Hello,

We build finishing equipment and sell it from a catalogue to small furniture and plastics shops. Many of them still spray by hand because a full paint robot costs too much and fills the room. We'd like to offer a compact six-axis paint-spraying robot with two work stations, so that one person loads one while the other is painted. We expect to sell 120 a year.

The loads are moulded U-shaped shells, 330 x 225 x 185 mm high, and panels of 470 x 315 x 18 mm. Each station must carry 20 kg and turn its work in front of the gun. The operator should load from one place, no higher than 950 mm, and a fresh load should be ready within 5 seconds. The machine and its moving loads, but not the reaching arm, must stay inside a 2.6 m circle.

The tool face is ISO 9409-1-40-4-M6 and carries 6 kg, centred up to 100 mm out and 50 mm to the side. The gun should return to the same place on the work within 2 mm either way.

Shops have 380 V three-phase with neutral, and 6 kW to spare. Air comes at 6 bar and paint at 3 bar, both in 8 mm hose. Paint mist gets everywhere. Most shops spray water-based lacquer, but a few still use solvent paint. The operator must be able to reach the outer station safely while painting goes on.

Our delivery van's lift allows 450 kg for the machine. A shop's electrician should be able to exchange a faulty arm in half a day.

It may cost us 14,000 euros to make. We are a general metalworking shop. Our mill takes pieces up to 1 m long, and we can't pay for tooling that needs thousands of pieces to earn its cost.

Regards

---

**What the work asks of the arm**

A station that turns its work brings every side to the gun, so the arm need only reach the station's axis. The hard case is spraying down on the 185 mm shell from 200 mm above it. The hard load case is 6 kg on a fully stretched arm, centred 100 mm beyond the tool face.

**Two stations round one post**

Two fixed tables with the arm turning between them would save a drive. But the operator would have to walk between two loading places, and the gun would follow. A separate turntable beside the arm keeps one loading place, but needs a second frame, and a small shop would have to align the two on its floor. I put the arm on a fixed post on top of the control cabinet and let a beam swing both stations round that post. One frame then carries both arm and stations, which also serves the cost.

The stations stand 800 mm from the swing axis. A rack's rounded corners sweep 369 mm about its spindle, and the arm's rear box reaches 382 mm from the post's axis. That leaves 800 - 369 - 382 = 49 mm. The loads sweep 2 x (800 + 369) = 2,338 mm.

The waist axis stands 125 mm behind the post and the shoulder 130 mm ahead of the waist, so the shoulder is almost over the post.

**Arm lengths and joint torques**

The upper arm is 550 mm, the forearm 510 mm with a 120 mm offset at the elbow. From the shoulder the wrist reaches 550 + √(510² + 120²) = 1,074 mm. Spraying down on the shell needs √(795² + 250²) = 833 mm.

I estimate upper arm, elbow, forearm and wrist at 13, 15, 7 and 3 kg.

- Shoulder, stretched level: (13 x 0.28 + 15 x 0.55 + 7 x 0.9 + 3 x 1.07 + 6 x 1.29) x 9.81 = 286 N m. The 1.5 kW motor and 121:1 reducer give 400 N m, and the reducer is rated at 412.
- Elbow: (7 x 0.35 + 3 x 0.52 + 6 x 0.74) x 9.81 = 83 N m, and about 10 more for its housing, against 170.
- Waist: no weight to lift. Its 300 N m turns roughly 35 kg m² up to 145°/s in 0.3 s.
- Roll and bend: 6 x 9.81 x √(0.212² + 0.05²) = 12.8 N m for the tool, against 30 and 18.
- Flange: 6 x 9.81 x 0.05 = 2.9 N m, against 10.

A planetary gearhead at the shoulder would be cheaper. With 5 arc minutes of play it would let the nozzle move 1.9 mm, nearly half the allowed band of 4 mm, from one joint alone. Waist, shoulder and elbow therefore get cycloidal reducers, and the three wrist axes strain-wave units. Waist and shoulder share one reducer size.

**Castings without dies**

At 120 a year a die never earns its cost, and links milled from solid would waste most of the metal. Turret, upper arm, elbow, forearm and wrist are sand-cast in A356 round cores, with 1.5° of draft on most walls, then milled at their seats. The upper arm's wall is about 7 mm. The base doesn't move, and the mass limit leaves room for it to be cast iron.

Shoulder and elbow end on pads of soft aluminium. At the shoulder's peak torque a pad bears 1,029 / 0.073 / (12 x 18) = 65 MPa, or 69 at its dowel hole. It stays unharmed only if it yields above that, so its alloy and temper must be chosen to suit. An overrun at full speed crushes it, and it is renewed.

**Post, beam and swing drive**

The post is a turned S235 tube, 160 mm outside and 130 inside, screwed to its flange so that no weld warps the slewing ring's seat. Its section modulus is 227 cm³. If the cable windows left only a quarter of that, 2 kN m would still give just 35 MPa.

The beam is one S235 plate, 15 x 160 mm and 1,756 mm long. It is too long for the mill, so it is plasma-cut and drilled in a jig, and only the band under the ring is ground. With 20 kg of load and about as much station, it sees 392 x 0.6 / 6.0 cm³ = 39 MPa at the hub.

A 1 kW motor drives it through a 40:1 gearhead and a 24 to 120 tooth spur pair: 3,000 / 200 = 15 rpm, or 90°/s. Even 100 kg m² reaches that in half a second with 314 N m, against 400. The half turn takes 2.5 s.

**Stations that shed paint**

Each spindle runs in two taper roller bearings. Its seal sits in a rim that stands above the box, under a skirted cap. A 400 W motor with a 50:1 right-angle gearhead lies in the box and gives 40 N m.

A four-armed cross of S355, 8 mm thick, carries a lift-off rack or tray. With all 20 kg on one arm it sees 196 x 227 / 320 = 139 MPa. Bare contact faces, the spindle and a carbon brush earth the work.

**Cabinet and guarding**

The frame is welded from square tube, with folded doors that close on foam. The drives run between phase and neutral, so no transformer is needed.

A broken light curtain takes the torque off the swing and the outer station only, and the arm sprays on. With the beam between its ends, everything stops. An operator's stand outside the guard carries the emergency stop.

**Leads and hoses through seven turning joints**

Cables rise inside the post. Two conduits leave it for the stations, with slack for the beam's half turn. Two trunks leave by its window and end in plugs on the base's outer wall. Inside the base the harness rolls in a loop round a pedestal, which allows ±165° at the waist. It crosses shoulder and elbow in outside conduits and passes through the hollow roll drive, where a slow guard tube keeps it off the fast shaft.

Paint and air never enter cabinet or base. Their hoses cross the cabinet's top, rise in the post, and run in the open from there.

**Building and exchanging**

Post, ring and swing stops go onto the painted frame, then the beam, the electrical plate through the side door's opening, the stations and the mounting plate. The arm is built aside and hoisted on. It stands on eight M12 screws, a round dowel and a diamond pin, and gauge holes at each arm axis set its zero.

**Check against the brief**

- 6 kg at the ISO tool face: met at rest on estimated masses; fast paths to be tested.
- 20 kg per station: met for strength if the load is spread: the cross sees 139 of its 355 MPa, and the beam 39 of 235. With all of it on three of the rack's rods, as the shell stands, 6 mm rods would sag about 7.5 mm and might touch the cross 8 mm below. The rods are therefore 8 mm thick and sag 7.5 x (6/8)⁴ = 2.4 mm. The beam's end drops 1.5 mm.
- Both workpieces, turned at the gun: met for size and turning; the gun's paths round the shell's sides are to be tested.
- Fresh load in 5 s: about 3.5 s with the arm drawing back; to be tested.
- One loading place, up to 950 mm: met, 860 mm on the rack and 854 on the tray.
- 2.6 m circle: met by cabinet, beam and loads, 2.34 m. The operator's stand is outside it, 1,677 mm from the swing axis. Its reset and cycle start must be outside the guard, so the buyer must say if it may stay there.
- Return within 2 mm: to be tested. The swing gears' 0.3 mm of play alone is 1.3 mm at the station, or 0.7 either way.
- 380 V, 6 kW: met for the voltage, not shown for the power. Shoulder and elbow together would load one phase with 2.25 kW, more than its third. The elbow therefore shares the phase of stations and swing: 0.75 + 0.8 = 1.55 kW while the arm works, and 1 + 0.8 = 1.8 kW while the beam swings. By their ratings, motors and 24 V supply add up to 5.7 kW before losses. Arm and swing take turns, and without the swing it is 4.7 kW, or about 5.5 with losses. Those losses are a guess, and the same share of them turns the 1.8 kW into 2.1, over one phase's 2. The stations must therefore stand still while the beam swings, and the losses be worked out from the data of drives and motors.
- Air and paint supply: met for hose size and pressure; the unions are rated at 10 bar, against 6. How much pressure the air loses in the hoses' 5.5 mm bore must be worked out from the gun's consumption.
- Paint mist: to be tested. Waist, shoulder and elbow are sealed, and the wrist's three reducers have output seals. Each station box has a 1 mm gap round the spindle housing, with only the cap over it, and gaps of 1 and 0.5 mm between its end walls and the beam. A rubber ring under the box's top closes the first, and rubber strips on the beam close the others. The box's corners are welded shut.
- Solvent paint: missed. Motors and cabinet are neither purged nor explosion-rated, and the cabinet's fan draws in room air. It must be sold for water-based paint only, and to no shop that sprays solvent, until every electrical part in the spray zone is purged or explosion-rated, at a cost still to be worked out.
- Safe loading: missed as it stands. The waist's ±165° lets the arm reach the outer station, the shoulder can lean it back over there, and only the controller keeps it away while the operator loads. It needs safe limits on the arm's travel, besides the fence and curtain that the shop must add. Where waist and shoulder must stop, and how far the arm runs on before it stands, are still to be worked out.
- 450 kg: met on estimate. Arm, beam and cabinet were first put at 360 kg. By volumes and catalogue masses, all pieces, with the stand and both workpieces, come to about 400.
- Arm exchange in half a day: to be tested. A broken lead beyond the base's sockets means drawing a new harness, since it has no joint there.
- 120 a year without costly tooling: met with patterns and jigs.
- 14,000 euros: not costed. Prices for motors, reducers, castings and labour must be added up before release. Sand castings, the single frame, shared reducers and the plate beam serve it.

One more hazard stays open: shoulder and elbow must be propped before their brakes are released by hand. An unpropped arm would otherwise drop, so two relays on the brake board short both motors' windings before the brakes open. The arm should then sink slowly; its speed with 6 kg has to be calculated from the motors' winding data, then tested.

Three things called for above are not in the model yet: the safe limits on the arm's travel, the stations' standstill while the beam swings, and the purged or explosion-rated parts.

design.py (build123d, millimetres) builds the pieces and their assembly, and ends with product, the parts list, where each made piece names the folder of its shop programs. Part 1 of 6:

FILE: design.py
"""Six-axis spray-painting arm on a control cabinet, with a beam that swings two work stations under it."""

import math
from bisect import bisect
from collections import namedtuple
from functools import cache
from itertools import accumulate

from build123d import *


WAIST, SHOULDER, ELBOW, BEND = -18, 63, -31, 90

# ---- Skeleton
ARM_X, ARM_Z = 125, 860  # the arm's base face, behind the swing axis
SHOULDER_OUT, SHOULDER_UP = 130, 395
UPPER_ARM, ELBOW_OFFSET, FOREARM, WRIST = 550, 120, 510, 112
STATION_X = 800
SHOULDER_RANGE, ELBOW_RANGE = (-70, 120), (-80, 80)

# ---- Metric screws: pitch, clearance hole, counterbore, cap head across, key
Thread = namedtuple("Thread", "pitch clear seat head key")
M = {3: Thread(0.5, 3.4, 6.5, 5.5, 2.5), 4: Thread(0.7, 4.5, 8, 7, 3), 5: Thread(0.8, 5.5, 10, 8.5, 4), 6: Thread(1, 6.6, 11, 10, 5),
     8: Thread(1.25, 9, 15, 13, 6), 10: Thread(1.5, 11, 18, 16, 8), 12: Thread(1.75, 13.5, 20, 18, 10), 16: Thread(1.5, 16.5, 24, 20, 0), 20: Thread(1.5, 20.5, 30, 26, 0),
     25: Thread(1.5, 25.5, 36, 32, 0)}
KEYS = {8: (3, 1.2), 14: (5, 2), 19: (6, 2.5), 20: (6, 2.5), 25: (8, 3)}  # DIN 6885: shaft, key's width and height over the shaft
PLAY, WIDE_PLAY, PRESS = 0.04, 0.1, 0.025  # what comes off a pilot, off a large one in a casting, and off the seat of a bearing or dowel
LEAD_IN = 0.5
SLIP = 0.02  # what a hole has over a dowel or a bearing that slides in it
DOWEL = (10, 24)  # ISO 2338, half of it in each piece
DIAMOND_HEAD, DIAMOND_LAND, DIAMOND_FLANK, DIAMOND_NECK = 9.99, 1.5, 30, 1  # the base's second pin: over its two lands (10 g6), their width, the flats' slope, the grinding relief
ZERO_HOLE = (3, 3)  # across and deep: one on each side of an axis, and a two-pin gauge spans them when it stands at zero
ZERO_ANGLES, ZERO_IN = {"waist": -60, "shoulder": -45, "elbow": 45, "flange": 22.5}, 7  # on the link that carries the axis, and from its edge
GASKET, GASKET_GAP = 1, 0.8  # free and squeezed
DRAFT = 1.5  # walls along a pattern's pull lean by this
SLOPE = math.tan(math.radians(DRAFT))

# ---- Catalogue units
Servo = namedtuple("Servo", "frame length flange corner spigot pcd m shaft reach brake watts grams")
SERVO_1500 = Servo(100, 182, 12, 130, 95, 115, 8, 19, 45, True, 1500, 5600)
SERVO_1000 = Servo(100, 160, 12, 130, 95, 115, 8, 19, 45, True, 1000, 4700)
SERVO_750 = Servo(80, 148, 8, 104, 70, 90, 6, 19, 35, True, 750, 3100)
SERVO_400 = Servo(60, 110, 7, 80, 50, 70, 5, 14, 30, False, 400, 1200)
SERVO_200 = Servo(60, 102, 7, 80, 50, 70, 5, 14, 28, True, 200, 1300)
SERVO_100 = Servo(40, 115, 6, 54, 30, 46, 4, 8, 22, True, 100, 650)
SPIGOT = 2.5  # height of a motor's spigot
Reducer = namedtuple("Reducer", "od flange pcd count m spigot spigot_h nose nose_z out out_z out_pcd out_count out_m out_depth grams")
CYCLOID_42 = Reducer(159, 22, 146, 12, 6, 130, 5, 130, 46, 112, 53, 80, 8, 10, 18, 6300)
CYCLOID_25 = Reducer(133, 20, 122, 12, 5, 108, 5, 108, 43, 92, 50, 66, 8, 8, 16, 3800)
WAVE_J4 = Reducer(90, 22, 81, 8, 4, 72, 14, 72, 26, 60, 31, 44, 8, 5, 12, 1100)
WAVE_J5 = Reducer(70, 14, 63, 8, 3, 54, 5, 55, 22, 44, 26, 22, 8, 4, 9, 600)
WAVE_J6 = WAVE_J5._replace(out_pcd=17, out_count=6)
INPUT_GEAR_D, DRAW_BOLT_Z, SHAFT_SEAL_D, SHAFT_SEAL_W = 32, 35, 44, 7
SHAFT_SEAL_GRIP, SHAFT_SEAL_LIP = 0.2, 0.4  # a free seal is this much over its bore, and under its shaft
GREASE_PORT, GREASE_HOLE, NIPPLE_SHANK = 6, 9, 17  # M6, reached through a hole in the casting or flange over it
GREASE_ANGLES, GREASE_IN = (-15, 75), 15  # inlet and outlet in the rim of an adapter, and how far they run in past the reducer's spigot
ADAPTER_FLANGE, ADAPTER_T = 10, 18
OUT_RECESS, WAVE_RECESS = 3, 2  # how deep an output flange sits in the link that it carries
Belt = namedtuple("Belt", "teeth centres width")  # HTD 3M
BELT_J4, BELT_J5, BELT_PITCH, BELT_T, PULLEY_W = Belt(50, 63, 6), Belt(40, 135, 6), 3, 1.5, 11

# ---- Base
BASE_FLANGE, BASE_FLANGE_T, BASE_CORNER = 320, 14, 48
BASE_BOLTS = [(sx * a, sy * b) for sx in (1, -1) for sy in (1, -1) for a, b in ((140, 106), (106, 140))]
BASE_R, BASE_H = 157, 229
BASE_WALL, BASE_FLOOR = 8, 11
BASE_BORE, BASE_BORE_DEPTH = 290, 12  # the seat of the waist's seal
BASE_DOWELS = [(x, -123) for x in (-123, 123)]
BOX_BACK, BOX_W, BOX_TOP, BOX_RIM = 244, 164, 222, 20
BOX_SCREWS = [(y, z) for y in (-68, 68) for z in (28, 118, 208)]
BOX_COVER_T = 3
PEDESTAL_R, PEDESTAL_BORE, PEDESTAL_WEB = 71, 124, 18
Trunk = namedtuple("Trunk", "d offset low high")  # its place in a grommet, and the heights of both runs of its loop round the pedestal
POWER_TRUNK, SIGNAL_TRUNK = Trunk(16, -7, 20, 144), Trunk(12, 9, 36, 128)
GROMMET_D, DISC_GROMMET_R, LOOP_R = 40, 101, 92
BATTERY_AT, BATTERY_CASE, BATTERY_PITCH = (-200, 46), (46, 24, 56), 30  # on the floor of the rear box
Connector = namedtuple("Connector", "z flange pitch m shell hole seat turn")  # MIL-DTL-5015 shells 32 and 28; turn: of the plug's spout, from straight down
POWER_CONNECTOR, SIGNAL_CONNECTOR = Connector(55, 57, 44.5, 4, 51, 48, 78, 0), Connector(145, 51, 39.7, 3, 44.5, 41, 70, 50)  # in the far wall of the rear box
CONNECTOR_X, CONNECTOR_T, CONNECTOR_FRONT, CONNECTOR_REAR = -182, 3, (9, 25), 16  # its flange; its coupling thread, from and to
PLUG_H, PLUG_AXIS, PLUG_SPOUT = 72, 52, 48  # a right-angle plug's top and its spout's axis, from the wall; the spout's length
DISC_D, DISC_Z, DISC_T, DISC_PILOT, DISC_PILOT_H, MOTOR_WELL = 270, 207, 24, 150, 2, 132  # the steel disc that turns in the seal
DISC_GREASE_ANGLE, DISC_GREASE_R, DISC_GREASE_Z, DISC_GREASE_END, DISC_PLUG = 112.5, 122, 7, 56, 8  # two ways down and in to the reducer
FLANGE_D, FLANGE_T, FLANGE_EDGE, FLANGE_PCD, FLANGE_SINK = 316, 16, 5, 250, 9
FLANGE_Z, FLANGE_ANGLES, FLANGE_DOWEL_ANGLE = DISC_Z + DISC_T, (81, 104, 127, 150), -90  # screws to both sides, clear of the drum and the boss above them
SPARE_ANGLES = (35, 58)  # two more heads on that circle, under the drum; they close tapped holes for a hose holder
WAIST_STOP_ANGLE, WAIST_STRUCK = 60, 13.5  # the lug on the disc, and how far from the base's rib it stands when it strikes
WAIST_RIB, WAIST_BELT = (113, 152, 191), (138, 130)  # the rib: radius, from, to; the thicker wall behind it: radius, from
LUG_IN, LUG_W, LUG_L, LUG_FOOT, LUG_BLADE, LUG_H, LUG_SPAN, LUG_DOWEL_Y = 110, 25, 76, 14, 16, 50, 13, 15
WAIST_PAD = (22, 10, 34)  # polyurethane, on both sides of the blade

# ---- Turret
WALL = 7
COLUMN_R = 103
FOOT_T, FOOT_PCD, FOOT_PILOT, FOOT_SINK = 14, 182, 160, 7
FOOT_Z = FLANGE_Z + FLANGE_T
COLUMN_ROWS = [(FOOT_Z, COLUMN_R, 2), (285, COLUMN_R, 2), (345, 125, 2.1), (410, 150, 2.4), (530, 160, 2.6)]  # height, reach to the front, fullness there
CROWN_Z, CROWN_PITCH, CROWN_R, CROWN_END = 400, 21, 800, 100  # the slope from the column's back up to the drum
BOSS_X, BOSS_R, BOSS_TOP, BOSS_EDGE = -108, 44, 334, 20
HATCH, HATCH_AT, HATCH_Y, HATCH_RIM, HATCH_COVER_T = (80, 110), (-4, 319), 105, 11, 4  # over the motors' plugs
HATCH_SCREWS = [(u, v) for u in (-33, 33) for v in (-48, 48)]
DRUM_R, DRUM_LEFT, DRUM_RIGHT = 91, 116, 135
DRUM_RIB, DRUM_RIB_R, DRUM_RIB_Y = 26, 85, (50, 114)  # the round rib behind the drum, from the column to the cap: across, its axis from the drum's, from and to
ARM_FACE = 137  # the upper arm's inner faces, to the right of the middle plane
CAP_H, CAP_NOTCH = 17, 14
LEDGE_T, CAP_RING, ORING_CORD = 16, 14, 2
SHOULDER_CAP_BORE, ELBOW_CAP_BORE, CAP_SCREW_IN = 140, 118, 7
TURRET_SOCKET_Z, TURRET_SOCKET_ANGLE = 284, -32
HOSE_BLOCK_ANGLE, HOSE_BLOCK_BOSS = 2, 12
HOSE_D, HOSE_BORE, UNION = 8, 5.5, 16
ENTRY, ENTRY_BORE, HARNESS_D = 25, 20, 25  # the fittings' thread and bore, and the conduits across shoulder and elbow
PAINT_PORT, AIR_PORTS, PORT_OUT, VALVE_BLOCK = -15, (15, 29, 43), 15, (13, 26)  # along the valve block; its rim over the outlets, and its depth
INLET_DROP, PORT_BOSS, VALVE_LEAD_AT, VALVE_EARTH_AT = 15, (12, 10), (-8.5, 0), (15, 38)
SPOT = 1.5  # depth of a spot face on a round wall

# ---- Upper arm
ARM_IN, ARM_PARTING, ARM_OUT, ARM_PAD = 141, 184, 230, 2
SHOULDER_HUB_R, ELBOW_HUB_R = 91, 77
ARM_WAIST = [(190, 55), (400, 53)]  # along the arm, half its depth
ARM_BLEND, ARM_EDGE_IN, ARM_EDGE_OUT = 260, 7, 12
HUB_WEB, HUB_OPENING, HUB_COVER_D, HUB_COVER_PCD, HUB_COVER_T = 16, 102, 126, 114, 3
ARM_SOCKET_X, FLAT_R, ANGLED_SOCKET = 210, 9, (425, 18, 25)  # the last: along, up, and the turn of its spout
BOLT_RING_W, BOLT_RING_T = 20, 5  # steel, under the screws of a hub
Stop = namedtuple("Stop", "width screws tongues reach travel angle")  # a steel arc under some screws of the reducer's case, its two tongues in the drum's rim, and the place of the arm's lug
SHOULDER_STOP, ELBOW_STOP = Stop(14, (8, 9, 10), (255, 285), 87, SHOULDER_RANGE, 25), Stop(12, (10, 11, 12, 13), (315, 15), 73, ELBOW_RANGE, 75)
STOP_ARC_T, STOP_ARC_END, STOP_SINK, STOP_LUG_H = 25, 14, 10, 21
STOP_NOTCH, STOP_RELIEF = 14, 6  # the tongues take an overrun's blow, so that the screws don't; the cutter's run-out at their roots
STOP_PAD_L, STOP_PAD_H, OVERRUN = 24, 18, 3  # soft aluminium, on both ends of an arc; degrees from the controller's limit to a pad
PAD_DOWEL = (4, 10)  # ISO 2338, half of it in the arc and half in the pad
REGULATOR, REGULATORS_AT, REGULATOR_SCREWS = (56, 24, 24), [(265, 19), (265, -32)], [(0, -8), (0, 8)]  # for atomising and fan air, on the outer face
REGULATOR_PORT = (36, 16)  # the mouths of its sockets, along and up

# ---- Elbow
ELBOW_WALL = 6
ELBOW_R, ELBOW_LEFT = 77, 68
ELBOW_BACK, ELBOW_FRONT, J4_SEAT, ELBOW_FLANGE = -135, 140, 112, 12
ELBOW_ROWS = [(ELBOW_BACK, 64, -22, 192, (6, 3.6)), (-60, 64, -26, 192, (6, 3.6)), (0, 64, 0, 191, (5.5, 3.4)), (60, 63, 40, 188, (4.5, 2.8)),
              (105, 61, 59, 183, (3, 2.3)), (ELBOW_FRONT, 57, 63, 177, (2, 2))]  # along, half width, bottom, top, fullness above and below
TAIL_DEPTH, TAIL_TILT, TAIL_EDGE, TAIL_SEAT, COVER_WALL = 48, 6, 7, 22, 4
TAIL_FACET, TAIL_FACET_TURN, TAIL_FACET_DIP = 44, 39, 14  # the bevels on the cover's lower sides: from the joint face's origin, and two angles
TAIL_SCREWS = [(y, z) for y0, z in ((53, 168), (49, 24)) for y in (-y0, y0)]
COVER_BOSS_D, COVER_SEAT, COVER_LEAD = 14, 10, 2.5  # the last: how far a cover's core runs on past the joint face
WINDOW_W, WINDOW_LOW, WINDOW_HIGH = 66, 24, 172
J4_PLATE_T, J4_PLATE_SCREWS = 8, [(y, z) for y in (-42, 42) for z in (104, 136)]  # the shaft's rear bearing
J4_SLIDE_T, J4_SLIDE_SCREWS, J4_SLACK, J4_TIGHT = 5, [(y, z) for y in (-42, 42) for z in (50, 78)], 4, 1  # the motor's plate and its travel
J4_SHAFT_D, J4_SHAFT_END, J4_SHAFT_BORE, J4_FLAT = 28, 25, 18, 1.5
J4_BEARING = (25, 37, 7)  # 6805
GUARD_D, GUARD_BORE, GUARD_SEAT, GUARD_L = 16, 13, 15, 312  # the tube that keeps the wrist's leads off the hollow shaft
ELBOW_SOCKET = (-60, 140)
ELBOW_BOW = [(0, -305, 65), (-15, -210, 180)]  # corners of the conduit over the elbow, with slack to pass round the hub when the arm folds

# ---- Forearm and wrist
HUB_BACK, NECK_X, NECK_D, HUB_SPIGOT_D, HUB_SPIGOT_END, NECK_SCREW_X = 141, 150, 110, 92, 180, 166  # the hub inside the neck
FOREARM_TIP = 48
FOREARM_ROWS = [(NECK_X, 55, 55, 2), (186, 55, 55, 2), (240, 80, 57, 2.8), (295, 97, 58, 3.8), (400, 96, 55, 4), (FOREARM - 12, 91, FOREARM_TIP, 4),
                (FOREARM + FOREARM_TIP, 91, FOREARM_TIP, 4)]  # along, half width, half height, fullness
SIDE_Y, SIDE_X, FORK_Y, FORK_X = 61, 268, 38, 435
SIDE_WINDOW = (300, 420, 54)  # from, to, height
SIDE_SCREWS = [(x, z) for x, z0 in ((279, 41), (448, 39)) for z in (-z0, z0)]
J5_SEAT_Y, J5_PLATE_T, J5_PLATE_SCREWS = 46, 4, [(x, z) for x in (-16, 16) for z in (-36, 36)]
J5_BEARING, J5_FLOAT = (50, 65, 7), 1  # 6810, tight on the trunnion and free to slide in the forearm
TRUNNION_BORE, TRUNNION_PCD, TRUNNION_SHOULDER, TRUNNION_FLANGE, TRUNNION_L = 26, 39, 55, 63, 24
WRIST_D, WRIST_HALF, WRIST_BARREL, WRIST_TAIL, WRIST_NOSE, WRIST_BORE = 70, 36, 84, -64, 62, 56
WRIST_POCKET, WRIST_POCKET_Y = 31, 29
J6_ADAPTER_T = 12
J6_HUB_END = SERVO_100.reach - J6_ADAPTER_T + 2
TOOL_FLANGE_D, TOOL_FLANGE_T, TOOL_PCD, TOOL_RECESS = 50, 16, 40, 25  # ISO 9409-1-40-4-M6
TOOL_SLEEVE, SLEEVE_COLLAR = (19, 9), (28, 2)  # centres the gun's bracket in the recess: bore, length; across, thick
FOREARM_EYE, ARM_EYES = 250, ((170, 0), (360, -15))
BRACKET_T, BRACKET_W, BRACKET_L, BRACKET_Y = 4, 54, 112, 26
GUN_SCREWS, GUN_EARTH_Z = [(0, 66), (0, 96)], 82

# ---- Cabinet
CAB_W, CAB_D, CAB_H, TOP_T = 550, 840, 590, 15
LEG, LEG_R, RAIL, RAIL_R, TUBE_WALL = 60, 6, 50, 5, 3
LEG_X, LEG_Y = (CAB_W - LEG) / 2, (CAB_D - LEG) / 2
FOOT, FOOT_PLATE_T, FOOT_OUT, ANCHOR_OUT, ANCHOR_D = 100, 10, 16, 46, 18  # the plate's middle and the hole for an M16 anchor lie outward of the leg, both ways
FLOOR_GAP, CROSS_RAIL_Y, SHEET = 80, 125, 2
OPEN_LOW, OPEN_HIGH = FLOOR_GAP + RAIL, CAB_H - TOP_T - RAIL
END_OPEN, SIDE_OPEN = CAB_W - 2 * LEG, CAB_D - 2 * LEG
FACE_X, FACE_Y = LEG_X + RAIL / 2, LEG_Y + RAIL / 2  # outer faces of rails and doors
DOOR_GAP, DOOR_LIP, DOOR_R = 3, 18, 2
DOOR_H, DOOR_MID = OPEN_HIGH - OPEN_LOW - 2 * DOOR_GAP, (OPEN_LOW + OPEN_HIGH) / 2
HINGE_IN, HINGE_OUT, HINGE_D, HINGE_L, HINGE_PITCH = 9, 11, 12, 32, 290
LATCH_IN, LATCH_Z, LATCH_W, LATCH_H, LATCH_PIVOT = 50, 342, 28, 100, 14
LAMP_AT, SWITCH_AT, BUTTON_AT, PANEL_HOLE = (-18, 445), (100, 456), (-138, 447), 22.5
FILTER_AT, FILTER, FILTER_HOLE = (45, 232), 148, 125
DOOR_CLIP_AT, DOOR_EARTH_AT, FRAME_EARTH_Z, STUD_L, STUD_FOOT = (-70, 385), (-175, 340), 160, 10, 0.8  # weld studs M5
SIDE_EARTH_AT, SIDE_FRAME_EARTH, FRAME_EARTH_IN = (-310, -12), (LEG_X - 12, 200), 15  # on the side door, on its leg, and on the front door's leg
EARTH_LUG_T, EARTH_LUG_L = 1.5, 12
CLAMP_D, CLAMP_OUT = 20, 19  # the clamp for the door's leads
REBATE_W, REBATE_T = 9, 3  # a frame behind each door's lips
DOOR_SEAL_W, DOOR_SEAL_T, DOOR_SEAL_GAP = 8, 5, 3.5  # foam on that frame: wide, free and squeezed
GLANDS_AT, GLAND_D, MAINS_D, CONTROL_D = [(-168, 205), (-168, 165)], 20, 12, 8
PLUGS_AT = [((-365, -900, 28), -90), ((20, -770, 13), -55), ((-350, 900, 13), 115)]  # where the plugs for mains, pendant and fence lie on the floor
STAND_AT, STAND_TUBE, STAND_TUBE_R, STAND_H = (1500, 750), 40, 5, 1000  # the operator's stand at the loading place, outside the guard, the racks' sweep and the arm's reach
STAND_FOOT, STAND_FOOT_T, STAND_ANCHORS, STAND_HEAD_T = 200, 8, 160, 5  # on four M10 anchors
STOP_BOX, STOP_BOX_SCREWS = (80, 300, 62), [(x, y) for x in (-28, 28) for y in (-50, 50)]
STOP_BOX_HOLES, STOP_BOX_GLANDS = (-115, -60, -15, 30, 75, 120), (-20, 20)  # emergency stop, cycle start, reset, mode key, brake key, brake release
OUTLET_AT, BACK_GLANDS_AT = (-135, 380), [(60, 165), (100, 165), (20, 165)]  # on the back panel
HOSE_WAY_X, HOSE_CLIPS_Y, HOSE_CLIP = -130, (290, 380), (18, 17)  # the supply hoses stay outside the cabinet and cross its top
HOSE_WAY_ANGLE, HOSE_WAY_W, HOSE_WAY_H = 120, 18, 10  # their way through the shroud and under the post's flange, which also drains the post
COUPLINGS_AT = [((740, 465, 10), -18), ((-270, 650, 10), 150)]  # where the air and paint hoses end on the floor
PLATE_W, PLATE_H, PLATE_T, UPRIGHT_Y, UPRIGHT = 690, 370, 4, 333, (30, 8)  # electrical plate
PLATE_NOTCH = (120, -58)  # wide, and down to: nothing stands behind the swing's motor and gearhead, and the plate slides out past them
PLATE_SCREWS = [(u, v) for u in (-UPRIGHT_Y, UPRIGHT_Y) for v in (-170, 170)]
Device = namedtuple("Device", "width height depth grams")  # the units on that plate and their places
DRIVE_L, DRIVE_M, DRIVE_S = Device(70, 150, 150, 1700), Device(55, 150, 150, 1200), Device(44, 150, 130, 900)
CONTROLLER, SUPPLY, MAINS_FILTER = Device(60, 130, 110, 700), Device(55, 125, 115, 950), Device(50, 130, 85, 1100)
CONTACTOR, SAFETY_RELAY, RESISTOR, TERMINALS = Device(45, 80, 90, 380), Device(45, 100, 120, 240), Device(40, 140, 24, 350), Device(131, 100, 75, 780)
BREAKERS, CABINET_BATTERY = Device(72, 90, 75, 480), Device(56, 22, 30, 70)
DRIVE_ROW, LOWER_ROW, DEVICE_TAB = 85, -95, 6
DRIVES = [(DRIVE_L, -303), (DRIVE_L, -223), *[(DRIVE_S, -156 + 54 * k) for k in range(3)], (DRIVE_M, 11.5), (DRIVE_S, 71), (DRIVE_S, 125), (DRIVE_L, 310)]
PHASES = [range(0, 1), range(1, 5), range(5, 9)]  # shoulder; waist, roll, bend and flange; elbow, both stations and swing
FILTER_U, CONTACTOR_U, BREAKERS_U, RELAY_U, SUPPLY_U, CONTROLLER_U = -313, (-261, -212), -150, -88, -34, 28
TERMINALS_AT, CELL_AT, RESISTOR_AT = (126, -122), (310, -36), (140, 257)  # the last: under the top plate, which takes its heat
BOARD_AT, BOARD_W, BOARD_H, BOARD_T, BOARD_UP, STANDOFF_STUD = (270, -113), 150, 90, 1.6, 8, 3.5  # brake board
BOARD_HOLES = [(u, v) for u in (-70, 0, 70) for v in (-40, 40)]

# ---- Swing
POST_D, POST_BORE, POST_PCD = 160, 130, 145
POST_WINDOW_W, POST_WINDOW_H, POST_WINDOW_Z = 110, 60, 745
BACK_WINDOW_W, BACK_WINDOW_H, BACK_WINDOW_Z = 50, 80, 757  # for the second conduit
POST_FLANGE_D, POST_FLANGE_T, POST_SOCKET, POST_SINK, POST_PLAY, TOP_HOLE = 228, 20.5, 6, 9, 0.15, 120  # the post is screwed to its flange, so that no weld warps the ring's seat
RING_ID, RING_RACE, RING_OD, RING_H, RING_STEP, RING_IN_PCD = 174, 232, 292, 40, 6, 198  # slewing ring
HUB_INNER_PCD, HUB_INNER_COUNT, HUB_OUTER_PCD, HUB_OUTER_COUNT = 270, 16, 316, 12
HUB_SEAT_L, HUB_SEAT = 372, 0.5  # a band under the hub is ground flat for ring and wheel: long, deep
RING_GREASE_PCD, RING_GREASE_ANGLE, RING_GREASE_WAY = 260, 135, 3  # two ports in the outer ring's top, with nipples that stand through the beam
MODULE, WHEEL_TEETH, PINION_TEETH, BACKLASH, WHEEL_W, PINION_W, PINION_Z = 3, 120, 24, 0.15, 36, 30, 618.5
PINION_Y = MODULE * (WHEEL_TEETH + PINION_TEETH) / 2
GEARHEAD, GEARHEAD_L, GEARHEAD_SPIGOT, GEARHEAD_PCD, GEARHEAD_SHAFT = 115, 140, 80, 100, 25
SHROUD_R, SHROUD_H, SHROUD_GAP = 192, 63, 120
HOOD_W, HOOD_L, HOOD_FOOT, HOOD_Y = 136, 88, 24, 186
SWING_DOG_ANGLE, SWING_STOP_R, SWING_MITRE = 195, 162, 17.5  # three like blocks, one under the wheel and two on the top plate
SWING_BLOCK, SWING_BLOCK_SCREWS, SWING_BLOCK_SINK, SWING_PAD = (30, 25), [(0, -18), (0, 18)], 11, 30
DOG_SENSOR, DOG_SENSOR_NUT = (12, 60), (17, 4)  # M12 x 1, through the top plate under the dog at each end of the swing
TRANSIT_L, RISERS_AT, TRUNK_RISERS, SENSOR_RISER = 30, [(-28, -24), (6, 32)], [(0, 2), (34, 22)], (-22, 6)  # the seal round the cables in the top plate, and their places
UNIONS_AT = [(-50, -12), (-50, 12)]  # air and paint, in the mounting plate
RING_ACCESS_D = 15  # two holes in the beam, through which the slewing ring's screws are eased to set the backlash
SENSOR_AT, SENSOR_BRACKET, SENSOR_SHEET, SENSOR_SCREWS = (268, -62), (34, 30, 62), 3, [(0, -14), (0, -39)]  # the bracket: wide, foot, leg
BEAM_Z, BEAM_T, BEAM_W, BEAM_L, HUB_D, HUB_BLEND, HUB_BORE = 656, 15, 160, 1756, 405, 260, 168
BEAM_TOP = BEAM_Z + BEAM_T
GUIDE_R, GUIDE_H, CLIP_X, CONDUIT_D = 112, 30, 410, 30
MOUNT_RECESS = 3
MOUNT_T, MOUNT_BACK, MOUNT_FRONT, MOUNT_W, MOUNT_CORNER = 20, 292, -84, 330, 50

# ---- Stations
BOX_IN, BOX_OUT, STATION_BOX_TOP, BOX_SHEET = -260, 80, 815, 1.5
BOX_STRIP, BOX_RING = (8, 4), (96, 3)  # soft rubber in a station's box: on the beam along both end walls, and under the top round the housing
STATION_BOX_SCREWS, CONDUIT_Z = (-220, 20), 698
PILLAR_D, PILLAR_H, PILLARS = 20, 75, [(x, y) for x in (-58, 58) for y in (-58, 58)]
MOTOR_PLATE, MOTOR_PLATE_T, MOTOR_PLATE_HOLE = 144, 12, 60
MOTOR_PLATE_Z = BEAM_TOP + PILLAR_H
ANGLE_HEAD, ANGLE_HEAD_H, ANGLE_HEAD_NECK, ANGLE_HEAD_PCD = 80, 70, 95, 90
TAPER_BEARING, HOUSING_D, HOUSING_FLANGE, HOUSING_H = (30, 55, 17), 76, 108, 52  # 32006
SPINDLE_SEAL, HOUSING_TOP = (68, 8), 64  # the seal's seat, in a rim that stands over the box
BRUSH, BRUSH_L, BRUSH_AT = 8, 14, [(6, 0)]  # the earthing brush's thread, in the beam under the spindle's dry end
HOUSING_Z = MOTOR_PLATE_Z + MOTOR_PLATE_T
SPINDLE_HEAD, SPINDLE_TOP, SPINDLE_END, SPINDLE_LOW, SPINDLE_PCD = 55, 832, 20, 679, 40
PAINT_CAP_D, PAINT_CAP_T, PAINT_CAP_SKIRT = 88, 4, 14
CROSS_L, CROSS_W, CROSS_T, CROSS_SLOT = 315, 30, 8, (190, 303)
CROSS_TOP = SPINDLE_TOP + PAINT_CAP_T + CROSS_T
TAB_T, TAB_W, TAB_H, TAB_FOOT, TAB_HOLE = 4, 24, 40, 36, 23
RACK_L, RACK_W, TRAY_W, RIM_ROD, RIM_R, RACK_ROD, RACK_PITCH = 550, 525, 325, 8, 24, 8, 90
UPRIGHT_ROD, UPRIGHT_AT = 4, (-135, 95)
MESH_L, MESH_T, MESH_PITCH, MESH_BAR = 660, 2, 34, 6
SHELL, SHELL_R, SHELL_WALL, SHELL_X = (225, 330, 185), 36, 5, -140
PANEL = (470, 315, 18)

# ---- Turns of a piece's z axis onto a link's axes
FORWARD, BACKWARD, TO_LEFT, TO_RIGHT, DOWN = Rot(0, 90, 0), Rot(0, -90, 0), Rot(-90, 0, 0), Rot(90, 0, 0), Rot(180, 0, 0)


def facing(origin, normal, x_dir):
    return Location(Plane(origin, x_dir, normal))


def back_face(x):
    """A face that looks backward; its own x and y are the link's -y and z."""
    return facing((x, 0, 0), (-1, 0, 0), (0, -1, 0))


def left_face(y):
    return Pos(0, y, 0) * TO_LEFT


def right_face(y):
    return Pos(0, -y, 0) * TO_RIGHT


def radial(radius, angle, z):
    """A place on a round face about z, looking outward."""
    return Rot(0, 0, angle) * Pos(radius, 0, z) * FORWARD


# ---- Seats of the reducers in their links: the rear face of the case, z toward the output
J1_SEAT = Pos(0, 0, DISC_Z) * DOWN
J2_SEAT = Pos(SHOULDER_OUT, 0, SHOULDER_UP) * right_face(ARM_FACE + OUT_RECESS - CYCLOID_42.out_z)
J3_SEAT = right_face(ARM_FACE + OUT_RECESS - CYCLOID_25.out_z)
J4_UNIT = Pos(J4_SEAT, 0, ELBOW_OFFSET) * FORWARD
J5_SEAT = Pos(FOREARM, J5_SEAT_Y + WAVE_J5.flange, 0) * TO_RIGHT
J6_SEAT = Pos(WRIST_NOSE + ADAPTER_FLANGE, 0, 0) * FORWARD
PEDESTAL_TOP = DISC_Z - CYCLOID_42.out_z + OUT_RECESS
TURRET_SOCKET = radial(COLUMN_R - SPOT, TURRET_SOCKET_ANGLE, TURRET_SOCKET_Z)
HOSE_BLOCK_SEAT = radial(COLUMN_R - SPOT, HOSE_BLOCK_ANGLE, TURRET_SOCKET_Z)
HATCH_SEAT = right_face(HATCH_Y) * Pos(*HATCH_AT)
ARM_SOCKETS = [Pos(ARM_SOCKET_X, -ARM_PARTING, 2 * SPOT - ARM_WAIST[0][1]) * DOWN, right_face(ARM_OUT - 1) * Pos(*ANGLED_SOCKET[:2]) * Rot(0, 0, ANGLED_SOCKET[2])]
ELBOW_SOCKET_SEAT = Pos(ELBOW_SOCKET[0], 0, ELBOW_SOCKET[1]) * right_face(ELBOW_ROWS[1][1] - SPOT)
NECK_SCREWS = [Rot(a, 0, 0) * Pos(NECK_SCREW_X, 0, NECK_D / 2 - 0.6) for a in range(0, 360, 60)]
FOREARM_EYE_SEAT = Pos(FOREARM_EYE, 0, FOREARM_ROWS[2][2] - SPOT)
ARM_EYE_SEATS = [Pos(x, 0, z) * right_face(ARM_OUT - 1) for x, z in ARM_EYES]
REGULATOR_SEATS = [Pos(x, 0, z) * right_face(ARM_OUT) for x, z in REGULATORS_AT]
CONNECTOR_SEATS = {c: Pos(CONNECTOR_X, 0, c.z) * right_face(BOX_W / 2 + 2 - c.z * math.tan(math.radians(1)) - SPOT) for c in (POWER_CONNECTOR, SIGNAL_CONNECTOR)}


# ======== Sketches, holes and lofts that many pieces use

def ring(pcd, count, start=0.0):
    """Places on a bolt circle."""
    return [polar(pcd / 2, start + k * 360 / count) for k in range(count)]


def polar(radius, angle):
    return radius * math.cos(math.radians(angle)), radius * math.sin(math.radians(angle))


def half_section(*corners):
    """The half section of a round piece about z, from corners (diameter, height). A third figure breaks that corner: a chamfer, or a radius if it is negative."""
    with BuildSketch() as section:
        Polygon(*[(c[0] / 2, c[1]) for c in corners], align=None)
        for d, z, size in (c for c in corners if len(c) > 2):
            corner = section.vertices().sort_by_distance((d / 2, z, 0))[0]
            chamfer(corner, size) if size > 0 else fillet(corner, -size)
    return Plane.XZ * section.sketch


@cache
def turned(*corners):
    with BuildPart() as solid:
        revolve(half_section(*corners), Axis.Z)
    return solid.part


def sleeve(outside, inside, z0, z1):
    return turned((inside, z0), (outside, z0), (outside, z1), (inside, z1))


def rod(d, z0, z1):
    return sleeve(d, 0, z0, z1)


def block(x0, x1, y0, y1, z0, z1):
    return Solid.make_box(abs(x1 - x0), abs(y1 - y0), abs(z1 - z0), Plane((min(x0, x1), min(y0, y1), min(z0, z1))))


def cut(*tools):
    for tool in tools:
        add(tool, mode=Mode.SUBTRACT)


Drilling = namedtuple("Drilling", "kind place d depth size")
HOLE_CHART = []  # every hole of the piece that is being built, for its drawing, its program and its list of threads
CENTRE = [(0, 0)]
POINT, TWIST_POINT = 0.18, 0.3  # the points of a carbide drill and of a long twist drill, in diameters


def holes(kind, face, places, d, depth, tool, size=0):
    spots = [face * Pos(*p) for p in places]
    HOLE_CHART.extend(Drilling(kind, spot, d, depth, size) for spot in spots)
    add([spot * tool for spot in spots], mode=Mode.SUBTRACT)


def drill(face, places, d, depth):
    """Holes right through a wall of that depth."""
    holes("drill", face, places, d, depth, rod(d, -depth, 0))


def spotface(face, places, d, height):
    """Flat seats on that face, cleared to a height above it."""
    holes("spot", face, places, d, height, rod(d, 0, height))


def counterbore(face, places, m, depth, sink):
    drill(face, places, M[m].clear, depth)
    spotface(face * Pos(0, 0, -sink), places, M[m].seat, sink)


def tap(face, places, m, depth, through=False, drilled=0):
    """Tapped holes; a blind one is drilled three pitches deeper, or to the depth given."""
    core, floor = m - M[m].pitch, drilled or depth + 3 * M[m].pitch
    tool = rod(m, -depth, 0) if through else turned((0, 0), (m, 0), (m, -depth), (core, -depth), (core, -floor), (0, -floor - (TWIST_POINT if drilled else POINT) * core))
    holes("tap through" if through else "tap", face, places, m, depth, tool, drilled)


def ream(face, places, d, depth, fit=-PRESS):
    """Dowel holes, reamed tight unless another fit is given."""
    holes("ream", face, places, d, depth, turned((0, 0), (d + fit, 0), (d + fit, -depth), (d - 0.2, -depth), (d - 0.2, -depth - 1), (0, -depth - 1 - POINT * d)), d + fit)


def pad_hole(face):
    """For half of a pad's dowel, drilled and reamed tight in a jig."""
    d, depth = PAD_DOWEL[0], PAD_DOWEL[1] / 2 + 1
    holes("ream", face, CENTRE, d, depth, turned((0, 0), (d - PRESS, 0), (d - PRESS, -depth), (0, -depth - TWIST_POINT * d)), d - PRESS)


def zero_hole(face):
    d, depth = ZERO_HOLE
    holes("zero", face, CENTRE, d, depth, turned((0, 2), (d, 2), (d, -depth), (0, -depth - TWIST_POINT * d)))


def countersink(face, places, m, depth):
    head, d = 2.24 * m, M[m].clear
    holes("sink", face, places, d, depth, turned((0, 1), (head + 2, 1), (d, (d - head) / 2), (d, -depth), (0, -depth)), head)


def recess(face, d, depth):
    """A bored seat with its lead-in."""
    cut(face * turned((0, 0), (d + 2 * LEAD_IN, 0), (d, -LEAD_IN), (d, -depth), (0, -depth)))


def key(shaft, z0, z1, room=0.0):
    """A parallel key on the +x side of a shaft; with room, its keyway in the hub."""
    width, proud = KEYS[shaft]
    return block(0, shaft / 2 + proud + room, -width / 2, width / 2, z0, z1)


def threads_of(maker, *sizes):
    """The tapped holes of a bought unit."""
    HOLE_CHART.clear()
    maker(*sizes)
    return [{"male": False, "d": h.d, "pitch": M[h.d].pitch, "from": tuple(h.place.position), "to": tuple((h.place * Pos(0, 0, -h.depth)).position)}
            for h in HOLE_CHART if h.kind.startswith("tap")]


def bent_strip(corners, thickness, radius):
    """The edge view of bent sheet: its outer face runs through the corners, and the metal lies to the left."""
    points = [Vector(*c) for c in corners]
    ways = [(b - a).normalized() for a, b in zip(points, points[1:])]
    lefts = [Vector(-w.Y, w.X) for w in ways]
    inner = [p + (a + b) * (thickness / (1 + a.dot(b))) for p, a, b in zip(points, [lefts[0], *lefts], [*lefts, lefts[-1]])]
    with BuildSketch() as strip:
        Polygon(*points, *inner[::-1], align=None)
        for p, q, a, b in zip(points[1:], inner[1:], ways, ways[1:]):
            outside, inside = (p, q) if a.cross(b).Z > 0 else (q, p)
            fillet(strip.vertices().sort_by_distance(inside)[0], radius)
            fillet(strip.vertices().sort_by_distance(outside)[0], radius + thickness)
    return strip.sketch


def section(x, half, z0, z1, n, mid, slope=0.0, roof=0.0):
    """The outline across X at x: 2 half wide at height mid, z0 to z1 high. n, above and below: 2 an ellipse, 3 full, 6 nearly square.
    For draft, the sides lean in from mid by slope, or the top falls to both sides by roof."""
    edges = []
    for high, power in zip((z1 - mid, z0 - mid), n):
        lean = min(slope * abs(high), 0.6 * half)
        turns = [k * math.pi / 400 for k in range(401)]
        rise = [abs(math.sin(t)) ** (2 / power) if 0 < k < 400 else 0 for k, t in enumerate(turns)]
        fine = [Vector(x, (half - lean * r) * math.copysign(abs(math.cos(t)) ** (2 / power), math.cos(t)), mid + high * r) for t, r in zip(turns, rise)]
        fine = [p - Vector(0, 0, roof * abs(p.Y) * r * (high > 0)) for p, r in zip(fine, rise)]
        run = [0, *accumulate((b - a).length for a, b in zip(fine, fine[1:]))]
        spots = [(bisect(run, s := run[-1] * k / 12) - 1, s) for k in range(1, 12)]
        points = [fine[0], *(fine[i] + (fine[i + 1] - fine[i]) * ((s - run[i]) / (run[i + 1] - run[i])) for i, s in spots), fine[-1]]
        ways = [Vector(0, -lean, way * high).normalized() * (run[-1] / 12) for way in (1, -1)]
        edges.append(Edge.make_spline(points, ways, parameters=list(range(13)), scale=False))
    return Wire(edges)


def even(rows, step):
    """Rows at even steps, on curves that pass through the given ones and never overshoot them."""
    steps = [math.hypot(b[0] - a[0], max(abs(v - u) for u, v in zip(a[1:4], b[1:4]))) for a, b in zip(rows, rows[1:])]
    rates = [[(v - u) / h for u, v in zip(a, b)] for a, b, h in zip(rows, rows[1:], steps)]
    slopes = [rates[0], *([2 * p * q / (p + q) if p * q > 0 else 0 for p, q in zip(a, b)] for a, b in zip(rates, rates[1:])), rates[-1]]
    out, count = [], round(sum(steps) / step) + 1
    for i in range(count):
        s, k = i * sum(steps) / (count - 1), 0
        while k < len(steps) - 1 and s > steps[k]:
            s, k = s - steps[k], k + 1
        t, h = s / steps[k], steps[k]
        out.append([(1 + 2 * t) * (1 - t) ** 2 * a + t * (1 - t) ** 2 * h * p + t * t * (3 - 2 * t) * b + t * t * (t - 1) * h * q
                    for a, b, p, q in zip(rows[k], rows[k + 1], slopes[k], slopes[k + 1])])
    return out


def flowing(rows, mid=0.0, slope=0.0, roof=0.0, step=22):
    """A smooth body along X through rows (x, half width, bottom, top, fullness above, fullness below)."""
    return Solid.make_loft([section(x, half, z0, z1, n, mid, slope, roof) for x, half, z0, z1, *n in even(rows, step)])


def drum(radius, left, right):
    """A barrel about y, drafted both ways from the parting at y = 0."""
    return TO_LEFT * turned((0, -right), (2 * (radius - SLOPE * right), -right), (2 * radius, 0), (2 * (radius - SLOPE * left), left), (0, left))


# ======== Castings of the arm: each is its outer form less the room of its core, then machined

def base_radius(z):
    return BASE_R - 0.018 * (z - BASE_FLANGE_T)


@cache
def base_form():
    with BuildPart() as form:
        with BuildSketch() as flange:
            Rectangle(BASE_FLANGE + 1, BASE_FLANGE + 1)
            chamfer(flange.vertices(), BASE_CORNER)
            fillet(flange.vertices(), 12)
        extrude(amount=BASE_FLANGE_T, taper=DRAFT)
        revolve(half_section((0, 1), (2 * BASE_R, 1), (2 * BASE_R, BASE_FLANGE_T), (2 * base_radius(BASE_H), BASE_H), (0, BASE_H)), Axis.Z)
        with BuildSketch(Plane.YZ.offset(-BOX_BACK)) as box:
            with Locations((0, BOX_TOP / 2)):
                Trapezoid(BOX_W + 4, BOX_TOP, 89)
            fillet(box.vertices().group_by(Axis.Y)[-1], 5)
        extrude(amount=BOX_BACK - BASE_R / 2)
    return form.part


@cache
def base_room():
    inside = 2 * (BASE_R - BASE_WALL)
    with BuildPart() as room:
        with BuildSketch(Plane.YZ.offset(12 - BOX_BACK)) as box:
            with Locations((0, (BASE_FLOOR + BOX_TOP - WALL) / 2)):
                Trapezoid(BOX_W + 4 - 2 * WALL, BOX_TOP - WALL - BASE_FLOOR, 89)
            fillet(box.vertices(), 5)
        extrude(amount=BOX_BACK - 12 - 0.7 * BASE_R)
        cut(block(-BASE_R, 0, -BOX_W, BOX_W, BASE_H - 28, BASE_H))
        extrude(box_opening(), amount=-14)
        foot = 2 * (PEDESTAL_R + SLOPE * PEDESTAL_TOP)
        revolve(half_section((foot, BASE_FLOOR, -5), (inside, BASE_FLOOR, -5), (BASE_BORE - 4, BASE_H), (0, BASE_H), (0, PEDESTAL_TOP), (2 * PEDESTAL_R, PEDESTAL_TOP)), Axis.Z)
        # a wedge that ends the waist's travel, its sides square to the lug's pads, on a thicker stretch of wall
        (radius, low, high), (belt, foot), struck = WAIST_RIB, WAIST_BELT, math.radians(WAIST_STRUCK)
        with BuildSketch(Plane.XY.offset(low).rotated((0, 0, 180 + WAIST_STOP_ANGLE))):
            Polygon(*[(x, s * (x * math.sin(struck) - LUG_BLADE / 2 - WAIST_PAD[1]) / math.cos(struck)) for x, s in ((radius, -1), (BASE_R, -1), (BASE_R, 1), (radius, 1))], align=None)
        extrude(amount=high - low, mode=Mode.SUBTRACT)
        cut(Rot(0, 0, 180 + WAIST_STOP_ANGLE) * block(belt, BASE_R, -BASE_R / 2, BASE_R / 2, foot, high))
    return room.part


def box_opening():
    with BuildSketch() as opening:
        with Locations((0, (BASE_FLOOR + BOX_TOP) / 2)):
            RectangleRounded(BOX_W - 2 * BOX_RIM - 4, BOX_TOP - BASE_FLOOR - 2 * BOX_RIM, 10)
    return back_face(-BOX_BACK) * opening.sketch


def pedestal_hollow():
    top = PEDESTAL_TOP - OUT_RECESS - PEDESTAL_WEB - SPOT
    return turned((0, -10), (PEDESTAL_BORE + 2 * SLOPE * (top + 10), -10), (PEDESTAL_BORE, top, -6), (0, top))


BATTERY_SCREWS = [(BATTERY_AT[0] + s * BATTERY_PITCH / 2, BATTERY_AT[1]) for s in (-1, 1)]


def connector_screws(c):
    return [(u * c.pitch / 2, v * c.pitch / 2) for u in (-1, 1) for v in (-1, 1)]


def make_base():
    unit, underside = CYCLOID_42, Pos(0, 0, 0) * DOWN
    with BuildPart() as base:
        add(base_form())
        cut(base_room(), pedestal_hollow())
        recess(Pos(0, 0, BASE_H), BASE_BORE, BASE_BORE_DEPTH)
        recess(Pos(0, 0, PEDESTAL_TOP), unit.out, OUT_RECESS)
        web = Pos(0, 0, PEDESTAL_TOP - OUT_RECESS)
        drill(web, ring(unit.out_pcd, unit.out_count), M[unit.out_m].clear, PEDESTAL_WEB + SPOT)
        spotface(web * Pos(0, 0, -PEDESTAL_WEB) * DOWN, ring(unit.out_pcd, unit.out_count), M[unit.out_m].seat, SPOT)
        drill(underside, BASE_BOLTS, M[12].clear, BASE_FLANGE_T)
        spotface(Pos(0, 0, BASE_FLANGE_T - 1), BASE_BOLTS, M[12].seat, 1)
        ream(underside, [(x, -y) for x, y in BASE_DOWELS], DOWEL[0], BASE_FLANGE_T + 1, SLIP)
        counterbore(underside, [(x, -y) for x, y in BATTERY_SCREWS], 4, BASE_FLOOR, 5)
        for connector, seat in CONNECTOR_SEATS.items():
            cut(seat * rod(connector.seat, 0, 2 * SPOT), seat * rod(connector.hole, -WALL, 0))
            tap(seat, connector_screws(connector), connector.m, WALL, through=True)
        tap(back_face(-BOX_BACK), BOX_SCREWS, 4, 8)
        zero_hole(radial(base_radius(BASE_H - ZERO_IN), ZERO_ANGLES["waist"], BASE_H - ZERO_IN))
    return base.part


def hatch_outline(inset=0):
    with BuildSketch() as outline:
        RectangleRounded(HATCH[0] - 2 * inset, HATCH[1] - 2 * inset, 10)
    return outline.sketch


@cache
def turret_body(wall=0):
    """Column, sloping crown, harness boss, the pad of the hatch and the shoulder drum with its rib, less a wall all round."""
    radius = COLUMN_R - wall
    rows = [(z, radius, -radius, front - wall, full, 2) for z, front, full in COLUMN_ROWS]
    crown = Pos(-COLUMN_R, 0, CROWN_Z) * Rot(0, -CROWN_PITCH, 0) * Pos(0, 0, -CROWN_R) * FORWARD * Rot(0, 0, 90) * rod(2 * (CROWN_R - wall), -300, 400)
    with BuildPart() as body:
        add(facing((0, 0, 0), (1, 0, 0), (0, 0, 1)) * flowing(rows, step=20))
        add(crown, mode=Mode.INTERSECT)
        if not wall:
            fillet([e for e in body.faces().filter_by(GeomType.CYLINDER)[0].edges()], 10)
        cut(block(CROWN_END, 300, -200, 200, SHOULDER_UP + 20, 600))
        across = 2 * (BOSS_R - wall)
        add(Pos(BOSS_X, 0) * turned((0, FOOT_Z), (across, FOOT_Z), (across, BOSS_TOP - 4 - wall, wall - BOSS_EDGE), (0, BOSS_TOP - wall)))
        if not wall:
            extrude(HATCH_SEAT * hatch_outline(), amount=HATCH_Y - COLUMN_R / 2, dir=(0, 1, 0), taper=-DRAFT)
        left, right = (DRUM_LEFT - CAP_RING, J2_LEDGE) if wall else (DRUM_LEFT, DRUM_RIGHT)
        add(Pos(SHOULDER_OUT, 0, SHOULDER_UP) * drum(DRUM_R - wall, left, right))
        if not wall:
            root, tip = DRUM_RIB_Y
            add(Pos(SHOULDER_OUT - DRUM_RIB_R, 0, SHOULDER_UP) * TO_LEFT * turned((0, root), (DRUM_RIB, root), (DRUM_RIB - 2 * SLOPE * (tip - root), tip, -6), (0, tip)))
    return body.part


J2_LEDGE = ARM_FACE + OUT_RECESS - CYCLOID_42.out_z - ADAPTER_FLANGE - LEDGE_T
J3_LEDGE = ARM_FACE + OUT_RECESS - CYCLOID_25.out_z - ADAPTER_FLANGE - LEDGE_T
FOOT_SCREWS = [polar(FOOT_PCD / 2, a) for a in range(-135, 136, 30)]


def adapter_pilot(unit):
    return unit.pcd - 2 * unit.m


def foot_opening(stock=0.0):
    """The way through the turret's foot: round the motor, and out under the boss."""
    with BuildSketch() as opening:
        Circle(FOOT_PILOT / 2 - stock)
        with Locations((BOSS_X / 2, 0)):
            SlotCenterToCenter(-BOSS_X, 2 * (BOSS_R - WALL - 8))
    return opening.sketch


@cache
def turret_room():
    with BuildPart() as room:
        add(turret_body(WALL))
        cut(block(-300, 300, -300, 300, 0, FOOT_Z + FOOT_T))
        cut(Pos(SHOULDER_OUT, 0, SHOULDER_UP) * TO_RIGHT * rod(2 * DRUM_R - 6, J2_LEDGE, DRUM_RIGHT))
        cut(HOSE_BLOCK_SEAT * turned((0, 0), (22, 0), (16, -HOSE_BLOCK_BOSS), (0, -HOSE_BLOCK_BOSS)))
        extrude(Pos(0, 0, FOOT_Z) * foot_opening(2), amount=FOOT_T + 1)
        extrude(HATCH_SEAT * hatch_outline(HATCH_RIM), amount=HATCH_Y - COLUMN_R / 2, dir=(0, 1, 0), taper=-DRAFT)
    return room.part


def drum_seats(seat, unit, stop, left, cap_bore, radius, zero):
    """Both ends of a drum: the well for adapter and reducer, with the ways to its grease ports and the notches for the stop's tongues, and the mouth for the cap."""
    ledge, rim = seat * Pos(0, 0, -ADAPTER_FLANGE), DRUM_RIGHT - ZERO_IN
    cut(ledge * rod(unit.od + 2, 0, unit.out_z + ADAPTER_FLANGE))
    cut(*[seat * Rot(0, 0, angle) * block(0, radius, -STOP_NOTCH / 2, STOP_NOTCH / 2, unit.flange - LEAD_IN, unit.out_z) for angle in stop.tongues])
    recess(ledge, adapter_pilot(unit), LEDGE_T)
    tap(ledge, ring(unit.pcd, unit.count), unit.m, 2.5 * unit.m)
    recess(left, cap_bore, CAP_RING)
    tap(left, ring(cap_bore + 2 * CAP_SCREW_IN, 4, 45), 4, 9)
    for port in grease_ports(2 * radius):
        drill(seat * port, CENTRE, GREASE_HOLE, radius - unit.od / 2)
    zero_hole(seat * radial(radius - SLOPE * rim, zero, rim + seat.position.Y))


def grease_ports(across):
    return [radial(across / 2, angle, -ADAPTER_FLANGE / 2) for angle in GREASE_ANGLES]

def socket_seat(face, wall):
    """A spot face and an M25 x 1.5 hole for a conduit's fitting."""
    spotface(face, CENTRE, M[ENTRY].seat, 8)
    tap(face, CENTRE, ENTRY, wall + 2, through=True)


def eye_seat(face):
    spotface(face, CENTRE, M[8].seat, 4)
    tap(face, CENTRE, 5, WALL, through=True)


SHOULDER_CAP = Pos(SHOULDER_OUT, 0, SHOULDER_UP) * left_face(DRUM_LEFT)


def make_turret():
    with BuildPart() as turret:
        add(turret_body())
        cut(turret_room())
        foot = Pos(0, 0, FOOT_Z) * DOWN
        recess(foot, FOOT_PILOT, FOOT_T)
        tap(foot, FOOT_SCREWS, 6, FOOT_T, through=True)
        drum_seats(J2_SEAT, CYCLOID_42, SHOULDER_STOP, SHOULDER_CAP, SHOULDER_CAP_BORE, DRUM_R, ZERO_ANGLES["shoulder"])
        tap(HATCH_SEAT, HATCH_SCREWS, 4, 7)
        socket_seat(TURRET_SOCKET, WALL)
        spotface(HOSE_BLOCK_SEAT, CENTRE, M[20].seat, 8)
        tap(HOSE_BLOCK_SEAT, CENTRE, 8, HOSE_BLOCK_BOSS, through=True)
        drill(HOSE_BLOCK_SEAT, [VALVE_LEAD_AT], 5, HOSE_BLOCK_BOSS)
    return turret.part


def arm_outline(wall=0):
    """The upper arm from the side: two hubs, and a tapering shank that is blended into both."""
    (x0, h0), (x1, h1) = ARM_WAIST
    taper = (h1 - h0) / (x1 - x0)
    with BuildSketch() as outline:
        Polygon(*[(x, s * (h0 + taper * (x - x0) - wall)) for x, s in ((0, 1), (0, -1), (UPPER_ARM, -1), (UPPER_ARM, 1))], align=None)
        Circle(SHOULDER_HUB_R - wall)
        with Locations((UPPER_ARM, 0)):
            Circle(ELBOW_HUB_R - wall)
        fillet([v for v in outline.vertices() if abs(v.Y) > 1], ARM_BLEND + wall)
    return right_face(ARM_PARTING) * outline.sketch


ARM_HUBS = [(Pos(0, 0, 0), CYCLOID_42, SHOULDER_HUB_R, SHOULDER_STOP), (Pos(UPPER_ARM, 0, 0), CYCLOID_25, ELBOW_HUB_R, ELBOW_STOP)]
HUB_SCREW_Y = ARM_FACE + OUT_RECESS + HUB_WEB
ARM_EARTH = Pos(UPPER_ARM, 0, 0) * right_face(HUB_SCREW_Y)


def arc_angles(unit, stop):
    """The middle of a stop's arc, and the angle from there to the middle of each pad."""
    step = 360 / unit.count
    return (stop.screws[0] + stop.screws[-1]) / 2 * step, (len(stop.screws) - 1) / 2 * step + math.degrees((2 * STOP_ARC_END + STOP_PAD_L) / unit.pcd)


def lug_angles(unit, stop):
    """The same for the arm's lug, which fills what arc, pads and travel leave of the circle."""
    return stop.angle, 180 - (stop.travel[1] - stop.travel[0]) / 2 - OVERRUN - arc_angles(unit, stop)[1]


def stop_sector(unit, width, middle, half):
    """A stretch of the case's bolt circle, its ends square to the pads."""
    radius = unit.pcd / 2
    with BuildSketch() as sector:
        Circle(radius + width / 2)
        Circle(radius - width / 2, mode=Mode.SUBTRACT)
        Polygon((0, 0), *[polar(2 * radius, middle + k * half / 2) for k in range(-2, 3)], align=None, mode=Mode.INTERSECT)
        with Locations(*[Rot(0, 0, middle + side * half) * Pos(radius, 0) for side in (-1, 1)]):
            Rectangle(2 * width, STOP_PAD_L, mode=Mode.SUBTRACT)
    return sector.sketch


def arm_lug(hub, unit, stop):
    return hub * right_face(ARM_FACE) * stop_sector(unit, stop.width - 1, *lug_angles(unit, stop))


@cache
def upper_arm_form():
    with BuildPart() as form:
        extrude(arm_outline(), amount=ARM_OUT - ARM_PARTING, dir=(0, -1, 0), taper=DRAFT)
        extrude(Rot(180, 0, 0) * Pos(0, 2 * ARM_PARTING, 0) * arm_outline(), amount=ARM_PARTING - ARM_IN, taper=DRAFT)
        fillet(form.faces().sort_by(Axis.Y)[0].edges(), ARM_EDGE_OUT)
        fillet(form.faces().sort_by(Axis.Y)[-1].edges(), ARM_EDGE_IN)
        for hub, unit, radius, _ in ARM_HUBS:
            across = 2 * (radius - ARM_EDGE_IN) - 4
            add(hub * TO_RIGHT * turned((0, ARM_FACE), (across, ARM_FACE), (across + 1, ARM_IN), (0, ARM_IN)))
            add(hub * TO_RIGHT * turned((0, ARM_OUT), (HUB_COVER_D + 1, ARM_OUT), (HUB_COVER_D, ARM_OUT + ARM_PAD), (0, ARM_OUT + ARM_PAD)))
    return form.part


@cache
def upper_arm_room():
    with BuildPart() as room:
        extrude(Pos(0, ARM_PARTING - ARM_IN - WALL, 0) * arm_outline(WALL + 0.5), amount=ARM_OUT - ARM_IN - 2 * WALL, dir=(0, -1, 0))
        fillet(room.edges().group_by(Axis.Y)[0] + room.edges().group_by(Axis.Y)[-1], 6)
        for hub, unit, radius, _ in ARM_HUBS:
            cut(hub * TO_RIGHT * turned((0, ARM_FACE), (unit.out + 30, ARM_FACE), (unit.out + 6, HUB_SCREW_Y + SPOT, -5), (0, HUB_SCREW_Y + SPOT)))
            cut(hub * TO_RIGHT * turned((0, ARM_OUT), (HUB_COVER_D + 8, ARM_OUT), (HUB_COVER_D, ARM_OUT - 11, -3), (0, ARM_OUT - 11)))
            add(hub * TO_RIGHT * rod(HUB_OPENING, ARM_OUT - 12, ARM_OUT + ARM_PAD))
    return room.part


def make_upper_arm():
    with BuildPart() as arm:
        add(upper_arm_form())
        cut(upper_arm_room())
        for (hub, unit, radius, stop), zero in zip(ARM_HUBS, ("shoulder", "elbow")):
            inner, rim = hub * left_face(-ARM_FACE), ARM_IN + ARM_EDGE_IN + ZERO_IN
            extrude(arm_lug(hub, unit, stop), amount=STOP_LUG_H, dir=(0, 1, 0))
            recess(inner, unit.out, OUT_RECESS)
            drill(inner * Pos(0, 0, -OUT_RECESS), ring(unit.out_pcd, unit.out_count), M[unit.out_m].clear, HUB_WEB + SPOT)
            cut(hub * right_face(HUB_SCREW_Y) * rod(unit.out_pcd + BOLT_RING_W + 1, 0, SPOT))
            tap(hub * right_face(ARM_OUT + ARM_PAD), ring(HUB_COVER_PCD, 4, 45), 4, 8)
            zero_hole(hub * right_face(rim) * radial(radius - SLOPE * (ARM_PARTING - rim), ZERO_ANGLES[zero] - 90, 0))
        tap(ARM_EARTH, CENTRE, 5, 8)
        with BuildSketch(right_face(ARM_OUT + ARM_PAD)):  # a flat on the lower edge, for the conduit's fitting
            with Locations((ARM_SOCKET_X, ARM_SOCKETS[0].position.Z - FLAT_R)):
                SlotCenterToCenter(M[ENTRY].seat, 2 * FLAT_R)
        extrude(amount=ARM_PARTING - ARM_OUT - ARM_PAD - M[ENTRY].seat / 2 - 1, mode=Mode.SUBTRACT)
        tap(ARM_SOCKETS[0], CENTRE, ENTRY, WALL + 2, through=True)
        socket_seat(ARM_SOCKETS[1], WALL)
        for face in ARM_EYE_SEATS:
            eye_seat(face)
        for face in REGULATOR_SEATS:
            tap(face, REGULATOR_SCREWS, 4, WALL, through=True)
    return arm.part


@cache
def elbow_body(wall=0):
    """The housing of the roll drive on the elbow drum, less a wall all round."""
    rows = [(x, half - wall, z0 + wall, z1 - wall, *n) for x, half, z0, z1, n in ELBOW_ROWS]
    with BuildPart() as body:
        add(flowing(rows, ELBOW_OFFSET, roof=SLOPE, step=30))
        if wall:
            add(block(ELBOW_BACK + ELBOW_FLANGE, J4_SEAT - WAVE_J4.spigot_h, -100, 100, -100, 300), mode=Mode.INTERSECT)
        add(drum(ELBOW_R - wall - 1, ELBOW_LEFT - CAP_RING + 2, J3_LEDGE) if wall else drum(ELBOW_R, ELBOW_LEFT, DRUM_RIGHT))
    return body.part


def elbow_window():
    with BuildSketch() as window:
        with Locations((0, (WINDOW_LOW + WINDOW_HIGH) / 2)):
            RectangleRounded(WINDOW_W, WINDOW_HIGH - WINDOW_LOW, 8)
    return back_face(ELBOW_BACK) * window.sketch


@cache
def elbow_room():
    with BuildPart() as room:
        add(elbow_body(ELBOW_WALL))
        extrude(elbow_window(), amount=-ELBOW_FLANGE - 1)
    return room.part


ELBOW_CAP = left_face(ELBOW_LEFT)


def make_elbow():
    unit = WAVE_J4
    with BuildPart() as elbow:
        add(elbow_body())
        cut(elbow_room())
        drum_seats(J3_SEAT, CYCLOID_25, ELBOW_STOP, ELBOW_CAP, ELBOW_CAP_BORE, ELBOW_R, ZERO_ANGLES["elbow"])
        cut(J4_UNIT * rod(unit.od + 2, 0, ELBOW_FRONT - J4_SEAT))
        recess(J4_UNIT, unit.spigot, unit.spigot_h)
        tap(J4_UNIT, ring(unit.pcd, unit.count), unit.m, 10)
        tap(back_face(ELBOW_BACK), TAIL_SCREWS + J4_PLATE_SCREWS, 4, 8.5)
        tap(back_face(ELBOW_BACK), J4_SLIDE_SCREWS, 5, 8)
        socket_seat(ELBOW_SOCKET_SEAT, ELBOW_WALL)
        zero_hole(Pos(ELBOW_FRONT - ZERO_IN, 0, ELBOW_OFFSET) * right_face(ELBOW_ROWS[-1][1] + 1))
    return elbow.part
